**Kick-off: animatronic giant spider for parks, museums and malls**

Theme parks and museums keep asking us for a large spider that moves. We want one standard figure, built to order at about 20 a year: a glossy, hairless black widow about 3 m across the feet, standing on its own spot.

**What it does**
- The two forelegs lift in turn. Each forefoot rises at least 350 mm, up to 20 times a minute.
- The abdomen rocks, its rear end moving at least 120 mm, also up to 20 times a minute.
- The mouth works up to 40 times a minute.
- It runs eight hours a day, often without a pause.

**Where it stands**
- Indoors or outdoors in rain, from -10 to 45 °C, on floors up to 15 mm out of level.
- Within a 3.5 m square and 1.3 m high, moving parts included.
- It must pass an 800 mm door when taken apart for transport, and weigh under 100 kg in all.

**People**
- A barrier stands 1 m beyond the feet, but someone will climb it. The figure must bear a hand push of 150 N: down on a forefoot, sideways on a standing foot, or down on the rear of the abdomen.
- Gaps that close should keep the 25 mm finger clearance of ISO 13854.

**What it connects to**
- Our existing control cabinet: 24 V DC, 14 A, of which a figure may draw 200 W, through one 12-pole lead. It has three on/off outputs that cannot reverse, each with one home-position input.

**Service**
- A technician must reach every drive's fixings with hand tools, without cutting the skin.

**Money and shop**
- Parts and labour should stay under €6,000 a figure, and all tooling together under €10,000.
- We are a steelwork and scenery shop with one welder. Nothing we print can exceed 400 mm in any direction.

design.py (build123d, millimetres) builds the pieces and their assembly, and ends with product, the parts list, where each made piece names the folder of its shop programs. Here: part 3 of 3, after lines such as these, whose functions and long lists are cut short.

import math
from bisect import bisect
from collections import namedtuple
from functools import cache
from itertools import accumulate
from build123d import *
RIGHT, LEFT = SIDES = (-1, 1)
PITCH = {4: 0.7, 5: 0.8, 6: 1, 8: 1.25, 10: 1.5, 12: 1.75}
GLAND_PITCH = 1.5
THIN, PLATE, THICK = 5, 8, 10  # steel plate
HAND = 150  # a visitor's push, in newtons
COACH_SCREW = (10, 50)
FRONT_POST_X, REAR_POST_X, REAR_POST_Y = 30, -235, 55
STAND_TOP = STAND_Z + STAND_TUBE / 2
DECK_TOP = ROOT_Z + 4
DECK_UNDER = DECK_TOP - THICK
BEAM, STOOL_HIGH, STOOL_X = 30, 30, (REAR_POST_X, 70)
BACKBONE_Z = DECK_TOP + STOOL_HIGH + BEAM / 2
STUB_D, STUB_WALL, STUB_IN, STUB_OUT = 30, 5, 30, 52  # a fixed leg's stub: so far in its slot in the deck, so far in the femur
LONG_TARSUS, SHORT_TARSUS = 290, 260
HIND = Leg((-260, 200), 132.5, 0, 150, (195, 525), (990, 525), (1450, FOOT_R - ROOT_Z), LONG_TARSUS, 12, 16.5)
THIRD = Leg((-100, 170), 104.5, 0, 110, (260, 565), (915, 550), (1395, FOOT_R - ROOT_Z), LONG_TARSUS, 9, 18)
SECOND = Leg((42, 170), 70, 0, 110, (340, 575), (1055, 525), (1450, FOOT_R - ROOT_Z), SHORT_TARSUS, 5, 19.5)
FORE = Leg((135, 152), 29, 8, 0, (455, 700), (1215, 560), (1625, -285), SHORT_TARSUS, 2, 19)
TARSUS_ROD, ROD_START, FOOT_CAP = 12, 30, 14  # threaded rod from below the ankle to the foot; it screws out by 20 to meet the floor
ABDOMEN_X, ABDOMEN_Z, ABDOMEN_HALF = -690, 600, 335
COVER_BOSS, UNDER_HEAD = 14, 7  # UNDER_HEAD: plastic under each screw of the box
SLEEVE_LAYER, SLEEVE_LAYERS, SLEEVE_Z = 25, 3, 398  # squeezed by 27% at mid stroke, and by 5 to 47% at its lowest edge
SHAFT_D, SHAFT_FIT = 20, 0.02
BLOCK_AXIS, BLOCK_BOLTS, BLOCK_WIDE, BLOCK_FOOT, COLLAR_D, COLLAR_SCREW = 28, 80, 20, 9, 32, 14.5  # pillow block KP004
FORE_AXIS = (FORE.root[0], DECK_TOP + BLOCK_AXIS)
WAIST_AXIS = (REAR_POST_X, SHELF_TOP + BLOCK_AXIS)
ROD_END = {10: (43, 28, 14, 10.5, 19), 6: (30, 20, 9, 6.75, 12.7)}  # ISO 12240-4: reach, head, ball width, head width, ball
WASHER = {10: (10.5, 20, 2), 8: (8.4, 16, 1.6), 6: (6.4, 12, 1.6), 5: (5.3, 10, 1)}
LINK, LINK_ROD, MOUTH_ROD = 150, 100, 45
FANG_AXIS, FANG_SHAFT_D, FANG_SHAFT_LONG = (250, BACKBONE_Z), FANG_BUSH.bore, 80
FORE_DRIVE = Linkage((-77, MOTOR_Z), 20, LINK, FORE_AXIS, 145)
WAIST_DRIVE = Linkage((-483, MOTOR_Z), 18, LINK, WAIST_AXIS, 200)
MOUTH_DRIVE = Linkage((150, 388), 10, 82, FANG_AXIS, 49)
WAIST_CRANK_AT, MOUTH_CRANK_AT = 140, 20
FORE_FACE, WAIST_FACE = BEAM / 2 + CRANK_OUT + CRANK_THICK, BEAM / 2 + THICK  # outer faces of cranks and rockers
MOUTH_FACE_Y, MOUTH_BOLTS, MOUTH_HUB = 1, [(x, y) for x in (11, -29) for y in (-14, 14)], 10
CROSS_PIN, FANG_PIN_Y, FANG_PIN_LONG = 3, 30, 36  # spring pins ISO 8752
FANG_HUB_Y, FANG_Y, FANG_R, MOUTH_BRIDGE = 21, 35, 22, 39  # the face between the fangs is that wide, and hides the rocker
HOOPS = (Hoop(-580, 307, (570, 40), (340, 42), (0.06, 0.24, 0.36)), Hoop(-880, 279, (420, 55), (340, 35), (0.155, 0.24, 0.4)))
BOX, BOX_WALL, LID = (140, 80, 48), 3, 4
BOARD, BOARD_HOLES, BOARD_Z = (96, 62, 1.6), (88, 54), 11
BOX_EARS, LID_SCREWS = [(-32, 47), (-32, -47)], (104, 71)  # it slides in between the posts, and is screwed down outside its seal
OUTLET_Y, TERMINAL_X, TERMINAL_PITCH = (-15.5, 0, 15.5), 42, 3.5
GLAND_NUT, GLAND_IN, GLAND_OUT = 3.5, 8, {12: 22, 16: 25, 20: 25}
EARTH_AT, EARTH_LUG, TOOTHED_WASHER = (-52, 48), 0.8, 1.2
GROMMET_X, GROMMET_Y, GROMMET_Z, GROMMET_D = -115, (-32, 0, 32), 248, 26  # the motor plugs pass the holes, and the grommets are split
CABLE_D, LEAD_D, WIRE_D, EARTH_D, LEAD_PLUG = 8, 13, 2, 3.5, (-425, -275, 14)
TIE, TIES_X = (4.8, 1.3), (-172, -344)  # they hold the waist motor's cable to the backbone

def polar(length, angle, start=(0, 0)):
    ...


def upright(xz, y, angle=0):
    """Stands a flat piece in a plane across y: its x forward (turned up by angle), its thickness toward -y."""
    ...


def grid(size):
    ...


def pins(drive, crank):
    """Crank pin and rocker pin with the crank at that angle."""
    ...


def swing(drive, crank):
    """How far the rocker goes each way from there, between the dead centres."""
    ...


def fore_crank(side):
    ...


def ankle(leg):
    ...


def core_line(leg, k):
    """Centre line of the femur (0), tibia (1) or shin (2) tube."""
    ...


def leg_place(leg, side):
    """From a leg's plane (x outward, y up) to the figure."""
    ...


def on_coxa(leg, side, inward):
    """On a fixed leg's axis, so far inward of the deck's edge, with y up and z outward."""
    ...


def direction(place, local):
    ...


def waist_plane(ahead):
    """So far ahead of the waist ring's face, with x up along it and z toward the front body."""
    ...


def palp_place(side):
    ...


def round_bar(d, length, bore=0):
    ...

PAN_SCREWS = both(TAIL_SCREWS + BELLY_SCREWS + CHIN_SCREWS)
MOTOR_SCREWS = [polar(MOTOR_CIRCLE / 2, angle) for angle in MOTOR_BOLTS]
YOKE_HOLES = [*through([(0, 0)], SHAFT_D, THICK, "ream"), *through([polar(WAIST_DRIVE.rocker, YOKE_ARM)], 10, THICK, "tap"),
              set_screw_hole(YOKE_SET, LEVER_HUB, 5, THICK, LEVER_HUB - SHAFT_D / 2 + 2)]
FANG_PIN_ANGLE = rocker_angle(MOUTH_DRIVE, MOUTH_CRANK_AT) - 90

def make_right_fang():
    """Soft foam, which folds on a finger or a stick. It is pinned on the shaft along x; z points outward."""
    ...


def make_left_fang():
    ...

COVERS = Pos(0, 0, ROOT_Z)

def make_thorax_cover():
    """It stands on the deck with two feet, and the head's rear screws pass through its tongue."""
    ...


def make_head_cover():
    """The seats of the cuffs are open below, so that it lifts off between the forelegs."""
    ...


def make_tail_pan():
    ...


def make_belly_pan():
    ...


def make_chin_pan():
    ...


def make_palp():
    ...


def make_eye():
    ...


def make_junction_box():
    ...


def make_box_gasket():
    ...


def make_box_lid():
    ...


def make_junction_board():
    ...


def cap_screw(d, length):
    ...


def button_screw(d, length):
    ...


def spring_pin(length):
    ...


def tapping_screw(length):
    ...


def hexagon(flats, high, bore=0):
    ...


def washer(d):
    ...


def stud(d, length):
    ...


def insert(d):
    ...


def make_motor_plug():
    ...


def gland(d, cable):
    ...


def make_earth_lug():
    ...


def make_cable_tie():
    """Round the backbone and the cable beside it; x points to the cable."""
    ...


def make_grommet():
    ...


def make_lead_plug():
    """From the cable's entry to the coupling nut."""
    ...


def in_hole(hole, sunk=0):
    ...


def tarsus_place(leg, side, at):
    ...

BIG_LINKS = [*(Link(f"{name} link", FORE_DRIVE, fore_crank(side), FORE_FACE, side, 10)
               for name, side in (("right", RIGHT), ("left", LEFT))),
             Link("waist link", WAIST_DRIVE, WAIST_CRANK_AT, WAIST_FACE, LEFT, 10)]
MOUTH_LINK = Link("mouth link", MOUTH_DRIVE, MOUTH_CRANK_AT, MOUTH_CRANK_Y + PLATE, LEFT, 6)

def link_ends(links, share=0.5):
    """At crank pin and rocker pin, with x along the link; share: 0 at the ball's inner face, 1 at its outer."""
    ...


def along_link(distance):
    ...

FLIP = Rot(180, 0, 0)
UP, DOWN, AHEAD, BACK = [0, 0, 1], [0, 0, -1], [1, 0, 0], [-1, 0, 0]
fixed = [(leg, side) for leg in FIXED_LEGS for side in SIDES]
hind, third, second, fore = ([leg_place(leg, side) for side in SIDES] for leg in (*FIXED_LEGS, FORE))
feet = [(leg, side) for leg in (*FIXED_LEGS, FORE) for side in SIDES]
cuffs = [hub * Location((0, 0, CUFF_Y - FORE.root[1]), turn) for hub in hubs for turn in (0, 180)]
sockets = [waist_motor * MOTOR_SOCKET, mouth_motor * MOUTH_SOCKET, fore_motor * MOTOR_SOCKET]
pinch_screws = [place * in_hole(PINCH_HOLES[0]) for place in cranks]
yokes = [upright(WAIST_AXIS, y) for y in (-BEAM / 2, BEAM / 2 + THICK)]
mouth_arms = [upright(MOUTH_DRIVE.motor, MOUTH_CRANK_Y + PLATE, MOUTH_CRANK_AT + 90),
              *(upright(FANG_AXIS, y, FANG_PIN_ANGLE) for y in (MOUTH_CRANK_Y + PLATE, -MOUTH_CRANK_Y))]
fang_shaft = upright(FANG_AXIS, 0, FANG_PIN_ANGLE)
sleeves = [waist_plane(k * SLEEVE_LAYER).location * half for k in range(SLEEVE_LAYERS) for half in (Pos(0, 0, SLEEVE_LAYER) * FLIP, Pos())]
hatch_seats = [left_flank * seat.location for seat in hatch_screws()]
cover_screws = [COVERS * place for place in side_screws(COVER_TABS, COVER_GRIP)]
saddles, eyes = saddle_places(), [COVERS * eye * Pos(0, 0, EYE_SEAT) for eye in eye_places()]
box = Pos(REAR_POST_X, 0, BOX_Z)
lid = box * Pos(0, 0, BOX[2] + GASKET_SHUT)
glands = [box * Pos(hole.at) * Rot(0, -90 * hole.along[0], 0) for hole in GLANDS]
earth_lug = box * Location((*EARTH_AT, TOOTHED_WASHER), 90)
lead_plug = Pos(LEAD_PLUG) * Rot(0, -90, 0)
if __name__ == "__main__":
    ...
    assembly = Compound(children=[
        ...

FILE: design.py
        next(link_ends([MOUTH_LINK])) * along_link((MOUTH_DRIVE.link + MOUTH_ROD) / 2) * stud(6, MOUTH_ROD),  # Small link rod-1
        upright(FANG_AXIS, -FANG_Y, FANG_PIN_ANGLE) * make_right_fang(),  # Right fang-1
        upright(FANG_AXIS, FANG_Y, FANG_PIN_ANGLE) * make_left_fang(),  # Left fang-1
        *[fang_shaft * Pos(0, 0, -side * FANG_PIN_Y) * spring_pin(FANG_PIN_LONG) for side in SIDES],  # Fang pin

        COVERS * make_thorax_cover(),  # Thorax cover-1
        COVERS * make_head_cover(),  # Head cover-1
        COVERS * make_tail_pan(),  # Tail pan-1
        COVERS * make_belly_pan(),  # Belly pan-1
        COVERS * make_chin_pan(),  # Chin pan-1
        *[Pos(x, y, DECK_UNDER) * insert(5) for x, y in PAN_SCREWS],  # Insert
        *[Pos(x, y, DECK_TOP) * cap_screw(5, 16) for x, y in PAN_SCREWS],  # Pan screw with thread lock
        *[place * button_screw(5, 20) for place in cover_screws],  # Cover screw
        *[place * make_eye() for place in eyes],  # Eye
        *[palp_place(side) * make_palp() for side in SIDES],  # Palp

        box * make_junction_box(),  # Junction box-1
        *[box * Pos(x, y, UNDER_HEAD) * cap_screw(5, 12) for x, y in BOX_EARS],  # Box screw with thread lock
        earth_lug * FLIP * round_bar(WASHER[5][1], TOOTHED_WASHER, WASHER[5][0]),  # Toothed washer-1
        earth_lug * make_earth_lug(),  # Earth lug-1
        earth_lug * Pos(0, 0, EARTH_LUG) * washer(5),  # Earth washer-1
        earth_lug * Pos(0, 0, EARTH_LUG + WASHER[5][2]) * cap_screw(5, 8),  # Earth screw-1
        box * Pos(0, 0, BOARD_Z) * make_junction_board(),  # Junction board-1
        *[box * Pos(x, y, BOARD_Z + BOARD[2]) * tapping_screw(9.5) for x, y in grid(BOARD_HOLES)],  # Board screw
        box * Pos(0, 0, BOX[2]) * make_box_gasket(),  # Box gasket-1
        lid * make_box_lid(),  # Box lid-1
        *[lid * Pos(x, y, LID) * tapping_screw(13) for x, y in grid(LID_SCREWS)],  # Lid screw
        *[place * gland(16, CABLE_D) for place in glands[:3]],  # Cable gland
        *[place * Pos(0, 0, -BOX_WALL) * FLIP * hexagon(19, GLAND_NUT, 16) for place in glands[:3]],  # Cable gland nut
        glands[3] * gland(20, LEAD_D),  # Lead gland-1
        glands[3] * Pos(0, 0, -BOX_WALL) * FLIP * hexagon(24, GLAND_NUT, 20),  # Lead gland nut-1
        glands[4] * gland(12, EARTH_D),  # Earth gland-1
        glands[4] * Pos(0, 0, -BOX_WALL) * FLIP * hexagon(15, GLAND_NUT, 12),  # Earth gland nut-1
        *[Plane((x, 0, BACKBONE_Z), (0, RIGHT, 0), BACK).location * make_cable_tie() for x in TIES_X],  # Cable tie
        *[Pos(GROMMET_X, y, GROMMET_Z) * make_grommet() for y in GROMMET_Y],  # Grommet
        *[place * make_motor_plug() for place in sockets],  # Motor plug
        lead_plug * make_lead_plug(),  # Lead plug-1
    ])

    def copies(name, *numbers):
        return [f"{name}-{k}" for k in numbers or [1]]

    def up_to(name, count):
        return copies(name, *range(1, count + 1))

    def first(*names):
        return [f"{name}-1" for name in names]

    def made(material, finish, *names):
        return {name: {"folder": name.lower().replace(" ", "_"), "material": material, "finish": finish} for name in names}

    def bought(what, *names):
        return {name: {"bought": what} for name in names}

    def plated(what, *names):
        return {name: {"bought": what, "finish": "zinc steel"} for name in names}

    def unit(what, material, finish, grams, *threads):
        return {"bought": what, "material": material, "finish": finish, "grams": grams, **({"threads": list(threads)} if threads else {})}

    def thread(d, start, end, male=False, pitch=None):
        return {"male": male, "d": d, "pitch": pitch or PITCH.get(d, GLAND_PITCH), "from": list(start), "to": list(end)}

    def put(names, way, travel):
        return {"put": [names] if isinstance(names, str) else names, "from": [round(v, 5) for v in way], "travel": travel}

    def lead_in(names, *moves):
        return {"put": [names] if isinstance(names, str) else names, "path": [[round(length * v, 3) for v in way] for way, length in moves]}

    def each(names, places, travel, way=UP):
        """One step for each copy, from that direction of its own."""
        return [put(name, direction(place, way), travel) for name, place in zip(names, places)]

    def group(name, start, *steps):
        return {"group": name, "steps": [{"put": [start] if isinstance(start, str) else start}, *steps]}

    def across(side):
        return [0, side, 0]

    def hinge(name, on, xz, y=0, **more):
        return {"name": name, "type": "hinge", "on": on, "moves": name, "at": [xz[0], y, xz[1]], "axis": across(RIGHT), **more}

    LEG_NAMES = {HIND: "Hind", THIRD: "Third", SECOND: "Second", FORE: "Fore"}
    SIDE_NAMES = {RIGHT: "right", LEFT: "left"}
    LINKS = [*BIG_LINKS, MOUTH_LINK]
    LINK_BODIES = [("foreleg crank", "right foreleg"), ("foreleg crank", "left foreleg"), ("waist crank", "abdomen"), ("mouth crank", "fangs")]

    def leg_copies(leg, side):
        """Three tubes, plug, two fairings, rod, tarsus and cap."""
        n, k = feet.index((leg, side)), SIDES.index(side) + 1
        name, size = LEG_NAMES[leg], ("Long", "Short")[n // 4]
        return [*(f"{name} {tube} tube-{k}" for tube in ("femur", "tibia", "shin")), f"Shin plug-{n + 1}", f"{name} fairing A-{k}",
                f"{name} fairing B-{k}", f"{size} tarsus rod-{n % 4 + 1}", f"{size} tarsus-{n % 4 + 1}", f"Foot cap-{n + 1}"]

    def leg_joins(leg, side):
        femur, tibia, shin, plug, a, b, rod, tarsus_copy, cap = leg_copies(leg, side)
        return [[tibia, femur, "weld"], [shin, tibia, "weld"], [plug, shin, "weld"], [a, femur, "glue"], [b, femur, "glue"],
                [b, a, "glue"], [tarsus_copy, rod, "glue"], [cap, rod, "glue"]]

    def leg_steps(leg, side):
        """What is welded, from the femur on, and then what is glued."""
        down = Vector(leg.foot) - Vector(ankle(leg))
        ways = [*(core_line(leg, n)[0][0].way for n in range(3)), down, UP, DOWN, down, down, down]
        steps = [put(piece, direction(leg_place(leg, side), way), leg.tarsus if "tarsus-" in piece else 60)
                 for piece, way in zip(leg_copies(leg, side), ways)]
        return steps[:4], steps[4:]

    def fixed_leg_steps(leg):
        for side in SIDES:
            name, ((femur, *core), skin) = f"{SIDE_NAMES[side]} {LEG_NAMES[leg].lower()} leg", leg_steps(leg, side)
            yield from (group(name, femur["put"], *core, *skin), put(f"@{name}", direction(on_coxa(leg, side, 0), UP), STUB_OUT + 10),
                        put(f"Leg screw-{fixed.index((leg, side)) + 1}", UP, 35))

    def link_copies(link, piece):
        """That piece of a link, at the crank and at the rocker."""
        if link is MOUTH_LINK:
            return copies(f"Small {piece}", 1, 2)
        return copies(piece.capitalize(), *(2 * BIG_LINKS.index(link) + k for k in (1, 2)))

    def link_rod(link):
        return "Small link rod-1" if link is MOUTH_LINK else f"Link rod-{BIG_LINKS.index(link) + 1}"

    def pin_copies(link, end):
        return [link_copies(link, piece)[end] for piece in ("rod end ball", "pin spacer", "pin washer", "pin screw")]

    def link_steps(link):
        ways = [direction(end, BACK) for end in link_ends([link])]
        ends = zip(link_copies(link, "rod end"), link_copies(link, "rod end ball"))
        return [group(link.name, link_rod(link), *(put(nut, way, 30) for nut, way in zip(link_copies(link, "link nut"), ways)),
                      *(put(list(end), way, 25) for end, way in zip(ends, ways))),
                put(link_copies(link, "pin spacer"), across(link.side), 10), put(f"@{link.name}", across(link.side), 20),
                put(link_copies(link, "pin washer"), across(link.side), 10), put(link_copies(link, "pin screw"), across(link.side), 35)]

    def bearing_copies(k):
        return [f"Pillow block-{k}", f"Bearing ring-{k}"]

    def foreleg_body(side):
        k = SIDES.index(side) + 1
        return [*leg_copies(FORE, side), *pin_copies(BIG_LINKS[k - 1], 1), *(f"{name}-{k}" for name in ("Foreleg hub", "Foreleg rocker", "Root cap")),
                *(f"{name}-{n}" for name in ("Hub bush", "Cuff") for n in (2 * k - 1, 2 * k))]

    def foreleg_steps(side):
        k, name, (core, skin) = SIDES.index(side) + 1, f"{SIDE_NAMES[side]} fore leg", leg_steps(FORE, side)
        return [group(name, f"Foreleg hub-{k}", put(f"Foreleg rocker-{k}", across(-side), 20), *core,
                      put(f"Hub bush-{2 * k - 1}", across(-side), 25), put(f"Hub bush-{2 * k}", across(side), 25),
                      put(f"Hub washer-{k}", across(side), 10), put(f"Root cap-{k}", across(side), 120),
                      *each(copies("Cuff", 2 * k - 1, 2 * k), cuffs[2 * k - 2:], 40, across(LEFT)), *skin),
                put(f"@{name}", across(side), 140), put(f"Hub screw with thread lock-{k}", across(side), 40)]

    def pan_steps(name, *numbers):
        return group(name.lower(), f"{name} pan-1", put(copies("Insert", *numbers), UP, 15)), put(copies("Pan screw with thread lock", *numbers), UP, 20)

    (tail, tail_screws), (belly, belly_screws), (chin, chin_screws) = pan_steps("Tail", 1, 2), pan_steps("Belly", 3, 4, 5, 6), pan_steps("Chin", 7, 8, 9, 10)
    CRANKS = [*up_to("Foreleg crank", 2), "Waist crank-1"]
    CAGE = [*copies("Yoke plate", 1, 2), *first("Spine neck", "Spine", "Front upright", "Rear upright", "Front hoop", "Rear hoop", "Ridge rod"),
            *(copy for name in ("Front spoke", "Rear spoke", "Stringer") for copy in copies(name, 1, 2))]
    GLOSS, GREY = "gloss black paint", "dark grey paint"
    MOTOR_EXTRAS = "IP65, with park switch, breaker, and suppressor chokes and capacitor"
    FORE_MOTOR, WAIST_MOTOR = (f"DC worm gear motor 24 V 60 W 80:1, 12 N m at 22 rpm, 38 N m stall, {shaft} keyed shaft 15 in ball bearings, {MOTOR_EXTRAS}"
                               for shaft in ("double", "single"))
    MOUTH_MOTOR = f"DC worm gear motor 24 V 20 W 60:1, 2 N m at 45 rpm, 6 N m stall, {MOTOR_EXTRAS}"
    PILLOW_BLOCK = "pillow block ball bearing KP004, sealed, bore 20"
    MOTOR_THREADS = [thread(6, (x, y, 0), (x, y, -14)) for x, y in MOTOR_SCREWS]

    def rod_end_units(d, names, grams):
        what, reach = f"rod end ISO 12240-4 M{d} female, PTFE-lined, zinc-plated", ROD_END[d][0]
        return {names[0]: unit(what, "steel", "zinc steel", grams[0], thread(d, (reach, 0, 0), (reach - 2.2 * d, 0, 0))),
                names[1]: unit(what, "bearing steel 100Cr6", "chrome", grams[1])}

    def cable(d, *points, finish="black rubber"):
        return {"d": d, "finish": finish, "through": [["frame", list(at), heading] for at, heading in points]}

    def through_gland(place, d=16):
        return [((place * Pos(0, 0, z)).position, direction(place, UP)) for z in (-GLAND_IN, GLAND_OUT[d])]

    def motor_cable(k, *way):
        """From a gland of the junction box up through its grommet, and along the way to a motor's plug."""
        y, plug = GROMMET_Y[k], sockets[k] * Pos(0, 0, 22)
        return cable(CABLE_D, *through_gland(glands[k]), ((GROMMET_X, y, 175), UP),
                     ((GROMMET_X, y, GROMMET_Z + 10), UP), *way, (plug.position, direction(plug, DOWN)))

    def lead():
        """Coiled once round the posts, then over the rail to its plug."""
        turns = ((270, 1), (360, 0), (90, 0), (180, 0))
        coil = [((*polar(150, angle, (REAR_POST_X + 40, 0)), STAND_TOP + LEAD_D / 2 + high), [*polar(1, angle + 90), 0]) for angle, high in turns]
        return cable(LEAD_D, *through_gland(glands[3], 20), ((-385, -60, 125), across(RIGHT)), ((-320, -135, 122), [0.95, -0.3, 0]), *coil,
                     ((-325, -200, STAND_TOP + LEAD_D / 2 + 2), across(RIGHT)), ((-340, -275, 60), [-0.3, -0.3, -0.9]), (LEAD_PLUG, BACK))

    def wires(place, way, y, count):
        """The cores of a cable, from the end of its sheath into a terminal block."""
        start, inward = through_gland(place)[0][0], [-way, 0, 0]
        spread = [k - (count - 1) / 2 for k in range(count)]
        return [cable(WIRE_D, (start + Vector(0, k, 0), inward),
                      ((box * Pos(way * (TERMINAL_X + 1), y + k * TERMINAL_PITCH, BOARD_Z + 5)).position, inward), finish="grey plastic")
                for k in spread]

    def earth_wire():
        """The lead's earth core, in a sleeve, leaves the box by a gland of its own, for its screw on the stand."""
        start, (inner, outer), end = through_gland(glands[3])[0][0], through_gland(glands[4], 12), (earth_lug * Pos(0, 15.5, 2)).position
        return cable(EARTH_D, (start + Vector(0, 0, 3), AHEAD), (inner[0] + Vector(14, -13, -4.5), [0, 0.95, 0.33]), inner, outer,
                     (outer[0] + Vector(-18, 11, -14), [0, 0.6, -0.8]), (end + Vector(-24, 0, 0), AHEAD), (end, AHEAD), finish="green plastic")

    product = {
        "name": "Animatronic giant spider",
        "yearly": 20,
        # All screws but those in wood or plastic and the earth screw are set with medium thread lock.
        "pieces": {
            **made("structural steel S355", GREY, "Stand rail", "Stand end", "Stand cross", "Anchor tab", "Post", "Post flange", "Box plate",
                   "Deck", "Leg stub", "Cover tab", "Stool", "Backbone", "Bearing shelf", "Motor plate",
                   "Mouth motor plate", "Fang block", "Axle sleeve", "Foreleg hub", "Foreleg rocker", "Shin plug",
                   *(f"{leg} {tube} tube" for leg in LEG_NAMES.values() for tube in ("femur", "tibia", "shin")),
                   "Yoke plate", "Spine neck", "Spine", "Front upright", "Rear upright", "Front hoop", "Rear hoop",
                   "Front spoke", "Rear spoke", "Ridge rod", "Stringer"),
            **made("structural steel S355", "zinc steel", "Foreleg crank", "Waist crank", "Mouth crank", "Mouth rocker"),
            **made("alloy steel 42CrMo4", "chrome", "Foreleg shaft"),  # bar as sold, quenched and tempered
            **made("stainless steel 303", "stainless steel", "Waist shaft", "Fang shaft"),
            **made("foam", GLOSS, *(f"{leg} fairing {half}" for leg in LEG_NAMES.values() for half in "AB")),
            **made("foam", "black foam", "Cuff", "Box gasket"),
            **made("foam", GLOSS, "Waist sleeve"),
            **made("ASA", GLOSS, "Right shell", "Left shell"),
            **made("ASA", "black plastic", "Back strip", "Belly strip", "Waist ring"),
            **made("PA12", GLOSS, "Long tarsus", "Short tarsus", "Root cap", "Hatch", "Palp",
                   "Thorax cover", "Head cover", "Tail pan", "Belly pan", "Chin pan"),
            **made("foam", "black foam", "Right fang", "Left fang"),  # soft polyurethane foam that forms its own skin in the mould
            **made("PA12", GREY, "Junction box", "Box lid"),
            **made("rubber CR", "black rubber", "Saddle"),
            **made("oak", "oak", "Block"),
            **made("FR4", "green", "Junction board"),
            **plated("ISO7380 M10x30", "Pin screw"), **plated("ISO7380 M5x20", "Cover screw"), **plated("ISO7380 M4x8", "Hatch screw with thread lock"),
            **plated("ISO4762 M8x30", "Leg screw"), **plated("ISO4762 M8x20", "Post screw", "Bearing screw"), **plated("ISO4762 M6x30", "Crank clamp screw"),
            **plated("ISO4762 M6x16", "Hub screw with thread lock"), **plated("ISO4762 M6x20", "Motor screw", "Small pin screw"),
            **plated("ISO4762 M5x16", "Pan screw with thread lock"), **plated("ISO4762 M5x12", "Box screw with thread lock"),
            **plated("ISO4762 M5x8", "Earth screw"), **plated("ISO4762 M4x10", "Mouth motor screw"),

            **plated("ISO4026 M6x6", "Axle set screw"), **plated("ISO4026 M5x10", "Lever set screw"),
            **plated("ISO4026 M5x6", "Ring set screw"), **plated("ISO4026 M4x6", "Mouth set screw"),
            **plated("ISO7089 M10", "Anchor washer", "Pin washer"), **plated("ISO7089 M8", "Bearing washer"),
            **plated("ISO7089 M6", "Small pin spacer", "Small pin washer"), **plated("ISO7089 M5", "Earth washer"),
            **plated("ISO4035 M10", "Link nut"), **plated("ISO4035 M6", "Small link nut"),
            **plated(f"ROD M10x{LINK_ROD}", "Link rod"), **plated(f"ROD M6x{MOUTH_ROD}", "Small link rod"),
            **plated(f"ROD M{TARSUS_ROD}x{LONG_TARSUS - ROD_START}", "Long tarsus rod"),  # class 8.8, as are the short ones
            **plated(f"ROD M{TARSUS_ROD}x{SHORT_TARSUS - ROD_START}", "Short tarsus rod"),
            **plated("TAPPING 2.9x9.5", "Board screw"), **plated("TAPPING 2.9x13", "Lid screw"),
            **bought("INSERT M5x8", "Insert"), **bought("INSERT M4x4", "Hatch insert"),
            **bought("GLAND M16", "Cable gland"), **bought("GLAND M12", "Earth gland"),
            **rod_end_units(10, ("Rod end", "Rod end ball"), (60, 15)), **rod_end_units(6, ("Small rod end", "Small rod end ball"), (21, 5)),
            "Foreleg motor": unit(FORE_MOTOR, "steel", "black paint", 1350, *MOTOR_THREADS),
            "Foreleg motor shaft": unit(FORE_MOTOR, "steel", "steel", 260),
            "Waist motor": unit(WAIST_MOTOR, "steel", "black paint", 1350, *MOTOR_THREADS),
            "Waist motor shaft": unit(WAIST_MOTOR, "steel", "steel", 230),
            "Mouth motor": unit(MOUTH_MOTOR, "steel", "zinc steel", 380, *(thread(4, (x, y, 0), (x, y, -8)) for x, y in MOUTH_BOLTS)),
            "Mouth motor shaft": unit(MOUTH_MOTOR, "steel", "steel", 30),
            "Pillow block": unit(PILLOW_BLOCK, "zinc", "zinc", 150),
            "Bearing ring": unit(PILLOW_BLOCK, "bearing steel 100Cr6", "steel", 70,
                                 thread(5, (0, COLLAR_D / 2, COLLAR_SCREW), (0, SHAFT_D / 2, COLLAR_SCREW))),
            "Bush": unit("flanged sintered bronze bush 8 x 12 x 10", "sintered bronze", "bronze", 6),
            "Shaft collar": unit("shaft collar DIN 705 A 8", "steel", "zinc steel", 9,
                                 thread(4, (8, 0, PLATE / 2), (FANG_SHAFT_D / 2, 0, PLATE / 2))),
            "Hub bush": unit("flanged plain bearing ISO 3547 20 x 23 x 21.5, PTFE on bronze", "phosphor bronze", "bronze", 21),
            "Pin spacer": unit("spacer 10.5 x 18 x 4", "steel", "zinc steel", 5),
            "Fang pin": unit("spring pin ISO 8752 3 x 36", "spring steel", "zinc steel", 1.3),
            "Rocker pin": unit("spring pin ISO 8752 3 x 20", "spring steel", "zinc steel", 0.7),
            "Toothed washer": unit("toothed lock washer DIN 6798 A 5.3", "spring steel", "zinc steel", 0.3),
            "Cable tie": unit("cable tie 4.8 x 200, weatherproof", "PA6", "black plastic", 1),
            "Hub washer": unit("wide washer 6.4 x 28 x 2", "stainless steel 304", "stainless steel", 9),
            "Coach screw": unit("coach screw DIN 571 10 x 50 A2", "stainless steel 304", "stainless steel",
                                35, thread(10, (0, 0, 0), (0, 0, -COACH_SCREW[1]), True, -4.5)),
            "Buffer": unit("rubber buffer 20 x 15 with stud M6 x 8", "rubber", "black rubber", 11, thread(6, (0, 0, 0), (0, 0, -PLATE), True)),
            "Heel buffer": unit("rubber buffer 30 x 15 with stud M8 x 10", "rubber", "black rubber", 27, thread(8, (0, 0, 0), (0, 0, -THICK), True)),
            "Foot cap": unit("rubber end cap for 12 mm", "rubber", "black rubber", 3),
            "Eye": unit("black resin cabochon 20", "resin", "black plastic", 2.5),
            "Grommet": unit("split rubber grommet 8 x 26 x 3", "rubber", "black rubber", 5),
            "Lead gland": unit("cable gland M20 x 1.5 IP68", "PA6", "black plastic", 12, thread(20, (0, 0, 0), (0, 0, -GLAND_IN), True)),
            "Cable gland nut": unit("lock nut M16 x 1.5", "brass", "nickel", 4, thread(16, (0, 0, 0), (0, 0, GLAND_NUT))),
            "Lead gland nut": unit("lock nut M20 x 1.5", "brass", "nickel", 6, thread(20, (0, 0, 0), (0, 0, GLAND_NUT))),
            "Earth gland nut": unit("lock nut M12 x 1.5", "brass", "nickel", 3, thread(12, (0, 0, 0), (0, 0, GLAND_NUT), pitch=GLAND_PITCH)),
            "Earth lug": unit("crimp ring terminal M5, 1.5 mm2", "copper", "tin", 1),
            "Motor plug": unit("sealed plug, 4 poles, 15 A, latching", "PA6", "black plastic", 8),
            "Lead plug": unit("circular plug, 12 pins, 10 A, IP67", "PA6", "black plastic", 45),
        },
        "bodies": {
            "frame": ["Deck-1"],
            "foreleg crank": ["Foreleg motor shaft-1", *copies("Foreleg crank", 1, 2), *copies("Crank clamp screw", 1, 2),
                              *pin_copies(LINKS[0], 0), *pin_copies(LINKS[1], 0)],
            "right foreleg": foreleg_body(RIGHT),
            "left foreleg": foreleg_body(LEFT),
            "waist crank": [*first("Waist motor shaft", "Waist crank"), "Crank clamp screw-3", *pin_copies(LINKS[2], 0)],
            "abdomen": [*CAGE, *first("Waist shaft", "Right shell", "Left shell", "Back strip", "Belly strip", "Hatch"), *up_to("Saddle", len(saddles)),
                        *up_to("Hatch insert", 4), *up_to("Hatch screw with thread lock", 4), *up_to("Waist sleeve", len(sleeves)),
                        *(copy for name in ("Waist ring", "Lever set screw", "Bearing ring", "Ring set screw") for copy in up_to(name, 2)),
                        *pin_copies(LINKS[2], 1)],
            "mouth crank": [*first("Mouth motor shaft", "Mouth crank", "Mouth set screw"), *pin_copies(MOUTH_LINK, 0)],
            "fangs": [*first("Fang shaft", "Mouth rocker", "Shaft collar", "Right fang", "Left fang"),
                      "Mouth set screw-2", "Rocker pin-1", *up_to("Fang pin", 2), *pin_copies(MOUTH_LINK, 1)],
            **{link.name: [link_rod(link), *link_copies(link, "rod end"), *link_copies(link, "link nut")] for link in LINKS},
        },
        # Welds are MIG seams, made before the steel is painted. The glue is polyurethane; contact cement on foam; gap-filling methacrylate from ASA to ASA.
        "joins": [
            *([f"Stand {part}-{k}", f"Stand rail-{n}", "weld"] for part, k in (("end", 1), ("end", 2), ("cross", 1)) for n in (1, 2)),
            *([f"Anchor tab-{k}", f"Stand rail-{(k + 1) // 2}", "weld"] for k in range(1, 5)),
            *([f"Post-{k}", foot, "weld"] for k, foot in enumerate(first("Stand end", "Stand cross", "Stand cross"), 1)),
            *([f"Post flange-{k}", f"Post-{k}", "weld"] for k in (1, 2, 3)), ["Box plate-1", "Stand cross-1", "weld"],
            *([copy, "Deck-1", "weld"] for copy in (*up_to("Leg stub", 6), *up_to("Cover tab", 4), *up_to("Stool", 2), "Fang block-1")),
            *([copy, "Backbone-1", "weld"] for copy in (*up_to("Stool", 2), *up_to("Motor plate", 2), *first("Bearing shelf", "Fang block"))),
            *([copy, "Fang block-1", "weld"] for copy in first("Mouth motor plate", "Axle sleeve")),
            *(join for leg, side in feet for join in leg_joins(leg, side)),
            *(join for k in (1, 2) for join in (
                [f"Fore femur tube-{k}", f"Foreleg hub-{k}", "weld"], [f"Foreleg rocker-{k}", f"Foreleg hub-{k}", "weld"],
                [f"Root cap-{k}", f"Foreleg hub-{k}", "glue"], [f"Bush-{k}", "Fang block-1", "press"],
                *([f"{name}-{n}", f"Foreleg hub-{k}", how] for name, how in (("Hub bush", "press"), ("Cuff", "glue")) for n in (2 * k - 1, 2 * k)),
                [f"Fang pin-{k}", "Fang shaft-1", "press"], [f"Cable tie-{k}", "Backbone-1", "tie"],
                [f"Yoke plate-{k}", "Spine neck-1", "weld"], [f"Palp-{k}", "Chin pan-1", "glue"],
                [f"Stringer-{k}", f"Front spoke-{k}", "weld"], [f"Stringer-{k}", f"Rear spoke-{k}", "weld"])),
            ["Spine-1", "Spine neck-1", "weld"],
            *([a, b, "weld"] for end in ("Front", "Rear") for a, b in (
                (f"{end} upright-1", "Spine-1"), (f"{end} hoop-1", f"{end} upright-1"),
                ("Ridge rod-1", f"{end} upright-1"),
                *((f"{end} spoke-{k}", other) for k in (1, 2) for other in ("Spine-1", f"{end} hoop-1")))),
            *([f"Saddle-{k + 1}", other, "glue"]
              for k in range(len(saddles)) for other in (("Front hoop-1", "Rear hoop-1")[k // 3 % 2], ("Right shell-1", "Left shell-1")[k // 6])),
            ["Left shell-1", "Right shell-1", "glue"], ["Waist ring-1", "Right shell-1", "glue"], ["Waist ring-2", "Left shell-1", "glue"],
            *([strip, shell, "glue"] for strip in first("Back strip", "Belly strip") for shell in first("Right shell", "Left shell")),
            *([layer, under, "glue"] for layer, under in zip(up_to("Waist sleeve", len(sleeves)), up_to("Waist ring", 2) + up_to("Waist sleeve", len(sleeves)))),
            *([arm, shaft, "clamp"] for arm, shaft in zip(CRANKS, first("Foreleg motor shaft", "Foreleg motor shaft", "Waist motor shaft"))),
            ["Rocker pin-1", "Fang shaft-1", "press"], ["Rocker pin-1", "Mouth rocker-1", "press"],
            # The inserts are knurled and melted in
            *([copy, f"{name} pan-1", "press"] for copy, name in zip(up_to("Insert", len(PAN_SCREWS)), ["Tail"] * 2 + ["Belly"] * 4 + ["Chin"] * 4)),
            *([copy, "Left shell-1", "press"] for copy in up_to("Hatch insert", 4)),
            *([eye, "Head cover-1", "glue"] for eye in up_to("Eye", len(eyes))),
            *([plug, motor, "snap"] for plug, motor in zip(up_to("Motor plug", 3), first("Waist motor", "Mouth motor", "Foreleg motor"))),
        ],
        "joints": [
            hinge("foreleg crank", "frame", FORE_DRIVE.motor),
            *(hinge(f"{SIDE_NAMES[side]} foreleg", "frame", FORE_AXIS, side * FORE_FACE, range=swing(FORE_DRIVE, fore_crank(side)))
              for side in SIDES),
            hinge("waist crank", "frame", WAIST_DRIVE.motor),
            hinge("abdomen", "frame", WAIST_AXIS, range=swing(WAIST_DRIVE, WAIST_CRANK_AT)),
            hinge("mouth crank", "frame", MOUTH_DRIVE.motor),
            hinge("fangs", "frame", FANG_AXIS, range=swing(MOUTH_DRIVE, MOUTH_CRANK_AT)),
            *(hinge(link.name, crank_body, pins(link.drive, link.crank)[0], next(link_ends([link])).position.Y)
              for link, (crank_body, _) in zip(LINKS, LINK_BODIES)),
        ],
        "loops": [{"between": [link.name, rocker_body], "at": list(list(link_ends([link]))[1].position), "axis": across(RIGHT)}
                  for link, (_, rocker_body) in zip(LINKS, LINK_BODIES)],
        # Each speed is that at the rated torque; the control box runs the cranks slower. The linkages set the limbs' ranges.
        "drives": [
            {"joint": "foreleg crank", "by": first("Foreleg motor", "Foreleg motor shaft"), "rated": 12, "peak": 38, "speed": 132},
            {"joint": "waist crank", "by": first("Waist motor", "Waist motor shaft"), "rated": 12, "peak": 38, "speed": 132},
            {"joint": "mouth crank", "by": first("Mouth motor", "Mouth motor shaft"), "rated": 2, "peak": 6, "speed": 270},
        ],
        "tools": [{"on": leg_copies(FORE, side)[-1], "at": list(tarsus_place(FORE, side, FORE.foot).position), "payload_kg": 0} for side in SIDES],
        # Supply: one rail of 24 V DC, 14 A, from the control box, whose stop button cuts it. Its lead, 12 x 1 mm2, ends on the junction board.
        # Waist motor: resettable fuse 4 A, low-side driver 1 in the control box, park switch to its input 1; first cable, 4 x 1 mm2.
        # Mouth motor: resettable fuse 1.85 A, driver 2, park switch to input 2; second cable.
        # Foreleg motor: resettable fuse 4 A, driver 3, park switch to input 3; third cable.
        # The worms hold the limbs at rest: no brakes. The lead's earth core has a screw of its own on the stand.
        "cables": [
            motor_cable(0, ((-126, -26, 308), [-0.5, 0.2, 0.85]), *(((x, -(BEAM + CABLE_D) / 2 - 0.1, BACKBONE_Z), BACK) for x in TIES_X)),
            motor_cable(1, ((-105, -12, 311), [0.5, -0.4, 0.77]), ((-50, -28, 348), [0.9, 0, 0.4])),
            motor_cable(2, ((-140, 34, 340), [-0.5, 0.05, 0.87]), ((-175, 42, 420), UP), ((-175, 12, 450), across(RIGHT))),
            lead(),
            *(wire for k, y in enumerate(OUTLET_Y) for wire in wires(glands[k], 1, y, 4)), *wires(glands[3], -1, 0, 10), earth_wire(),
        ],
        # The box is wired and shut on the bench, and goes in with its cables, whose plugs later pass the belly pan; the order leaves the cables out
        # The bearings' set screws are listed with their shafts, but tightened once the blocks are bolted down
        # The cage goes on before the forelegs, whose weight it balances.
        "order": [
            group("stand", "Stand rail-1", put("Stand end-1", UP, 50), put("Stand end-2", UP, 50),
                  put("Stand rail-2", UP, 50), put("Stand cross-1", UP, 50),
                  put(up_to("Anchor tab", 4), DOWN, 20), put([*up_to("Post", 3), "Box plate-1"], UP, 20), put(up_to("Post flange", 3), UP, 20)),
            {"put": up_to("Block", 4)}, put("@stand", UP, 50), put(up_to("Anchor washer", 4), UP, 50), put(up_to("Coach screw", 4), UP, 60),
            group("junction box", "Junction box-1", *each([*up_to("Cable gland", 3), *first("Lead gland", "Earth gland")], glands, 15),
                  *(lead_in(nut, (direction(place, DOWN), 5.4), (UP, 42))
                    for nut, place in zip([*up_to("Cable gland nut", 3), *first("Lead gland nut", "Earth gland nut")], glands)),
                  put("Junction board-1", UP, 50), put(up_to("Board screw", 4), UP, 50),
                  put("Box gasket-1", UP, 10), put("Box lid-1", UP, 10), put(up_to("Lid screw", 4), UP, 20)),
            lead_in("@junction box", (UP, 10), (BACK, 140), (UP, 200)), put(up_to("Box screw with thread lock", 2), UP, 55),
            *(put(copy, UP, 15) for copy in first("Toothed washer", "Earth lug", "Earth washer", "Earth screw")),
            group("chassis", "Deck-1", *each(up_to("Leg stub", 6), [on_coxa(leg, side, 0) for leg, side in fixed], STUB_IN + 10),
                  put([*up_to("Stool", 2), *up_to("Cover tab", 4), "Fang block-1"], UP, 20), put("Axle sleeve-1", across(LEFT), 60),
                  put("Backbone-1", UP, 40), put(first("Bearing shelf", "Mouth motor plate"), UP, 20),
                  put("Motor plate-1", across(LEFT), 20), put("Motor plate-2", across(RIGHT), 20),
                  *(put(f"Bush-{k}", across(side), 15) for k, side in enumerate(SIDES, 1))),
            put("@chassis", UP, 50), put(up_to("Post screw", 6), UP, 25),
            put("Foreleg shaft-1", across(LEFT), 240), put(up_to("Axle set screw", 2), UP, 15),
            tail, lead_in("@tail", (DOWN, 60), (BACK, 40), (across(RIGHT), 300)), tail_screws,
            belly, put("@belly", DOWN, 60), belly_screws, put(up_to("Grommet", 3), DOWN, 10),

            put(first("Mouth motor", "Mouth motor shaft"), AHEAD, 230), put(up_to("Mouth motor screw", 4), across(LEFT), 20),
            put("Fang shaft-1", across(LEFT), 60), put(first("Mouth crank", "Mouth rocker"), across(LEFT), 35),
            put("Shaft collar-1", across(RIGHT), 35),
            *each(up_to("Mouth set screw", 2), mouth_arms[::2], 10, AHEAD), put("Rocker pin-1", direction(fang_shaft, AHEAD), 22),
            *link_steps(MOUTH_LINK),
            put("Right fang-1", across(RIGHT), 30), put("Left fang-1", across(LEFT), 30), put(up_to("Fang pin", 2), direction(fang_shaft, AHEAD), 45),
            chin, lead_in("@chin", (DOWN, 70), (AHEAD, 260)), chin_screws,

            lead_in(first("Foreleg motor", "Foreleg motor shaft"), (across(RIGHT), 50), (UP, 150)), put(up_to("Motor screw", 3), across(LEFT), 20),
            put(first("Waist motor", "Waist motor shaft"), across(RIGHT), 80), put(copies("Motor screw", 4, 5, 6), across(LEFT), 20),
            *(put(arm, across(side), 25) for arm, side in zip(CRANKS, (*SIDES, LEFT))), *each(up_to("Crank clamp screw", 3), pinch_screws, 35),
            put(up_to("Buffer", 4) + up_to("Heel buffer", 2), UP, 15),

            group("cage", "Spine neck-1", put("Spine-1", BACK, 30), put(first("Front upright", "Rear upright"), UP, 20),
                  put(first("Front hoop", "Rear hoop"), BACK, 30), put("Ridge rod-1", UP, 20),
                  *(put([f"{name}-{k}" for name in ("Yoke plate", "Front spoke", "Rear spoke")], UP, 20) for k in (1, 2)),
                  put(up_to("Stringer", 2), UP, 20), put("Waist shaft-1", across(LEFT), 100),
                  *each(up_to("Lever set screw", 2), [yoke * in_hole(YOKE_HOLES[-1]) for yoke in yokes], 15),
                  put(bearing_copies(1), across(RIGHT), 35), put(bearing_copies(2), across(LEFT), 35), put(up_to("Ring set screw", 2), UP, 10),
                  *each(up_to("Saddle", len(saddles)), saddles, 20, across(LEFT))),
            lead_in("@cage", (UP, 30), (BACK, 80), (UP, 300)),
            *(put(up_to(name, 4), UP, 25) for name in ("Bearing washer", "Bearing screw")), *link_steps(LINKS[2]),
            *foreleg_steps(RIGHT), *foreleg_steps(LEFT), *link_steps(LINKS[0]), *link_steps(LINKS[1]),
            *each(up_to("Motor plug", 3), sockets, 12), {"put": up_to("Cable tie", 2), "in_place": "tied"},
            group("right shell", "Right shell-1", put(first("Back strip", "Belly strip"), across(LEFT), 30)), put("@right shell", across(RIGHT), 340),
            group("left shell", "Left shell-1", *each(up_to("Hatch insert", 4), hatch_seats, 10)), put("@left shell", across(LEFT), 340),
            *(put(half, across(side), 120) for half, side in zip(up_to("Waist ring", 2) + up_to("Waist sleeve", len(sleeves)), SIDES * (SLEEVE_LAYERS + 1))),
            put("Hatch-1", across(LEFT), 60), *each(up_to("Hatch screw with thread lock", 4), hatch_seats, 12),

            *fixed_leg_steps(HIND), *fixed_leg_steps(THIRD), *fixed_leg_steps(SECOND),
            lead_in("Thorax cover-1", (UP, 12), (direction(waist_plane(0).location, AHEAD), 300)),
            group("head", "Head cover-1", *each(up_to("Eye", len(eyes)), eyes, 10)), put("@head", UP, 240),
            *each(up_to("Cover screw", 4), cover_screws, 25),
            *each(up_to("Palp", 2), [palp_place(side) for side in SIDES], 20, AHEAD),
            put("Lead plug-1", UP, 20),
        ],
        "show": [{"move": {"foreleg crank": 180 * k, "waist crank": 180 * k, "mouth crank": 540 * k}, "seconds": 3, "steady": True}
                 for k in (1, 2)],
        "spec": {
            "grams": 71000,
            "volts": 24, "watts": 200, "use": "outdoor", "celsius": [-10, 45],
            # A visitor's hand: down on a forefoot, sideways on a hind foot, and down on the spine's rear end
            "loads": [{"on": "Foot cap-8", "newtons": HAND, "way": DOWN}, {"on": "Foot cap-1", "newtons": HAND, "way": direction(hind[0], UP)},
                      {"on": "Spine-1", "newtons": HAND, "way": DOWN, "at": [HOOPS[1].x, 0, ABDOMEN_Z]}],
        },
    }
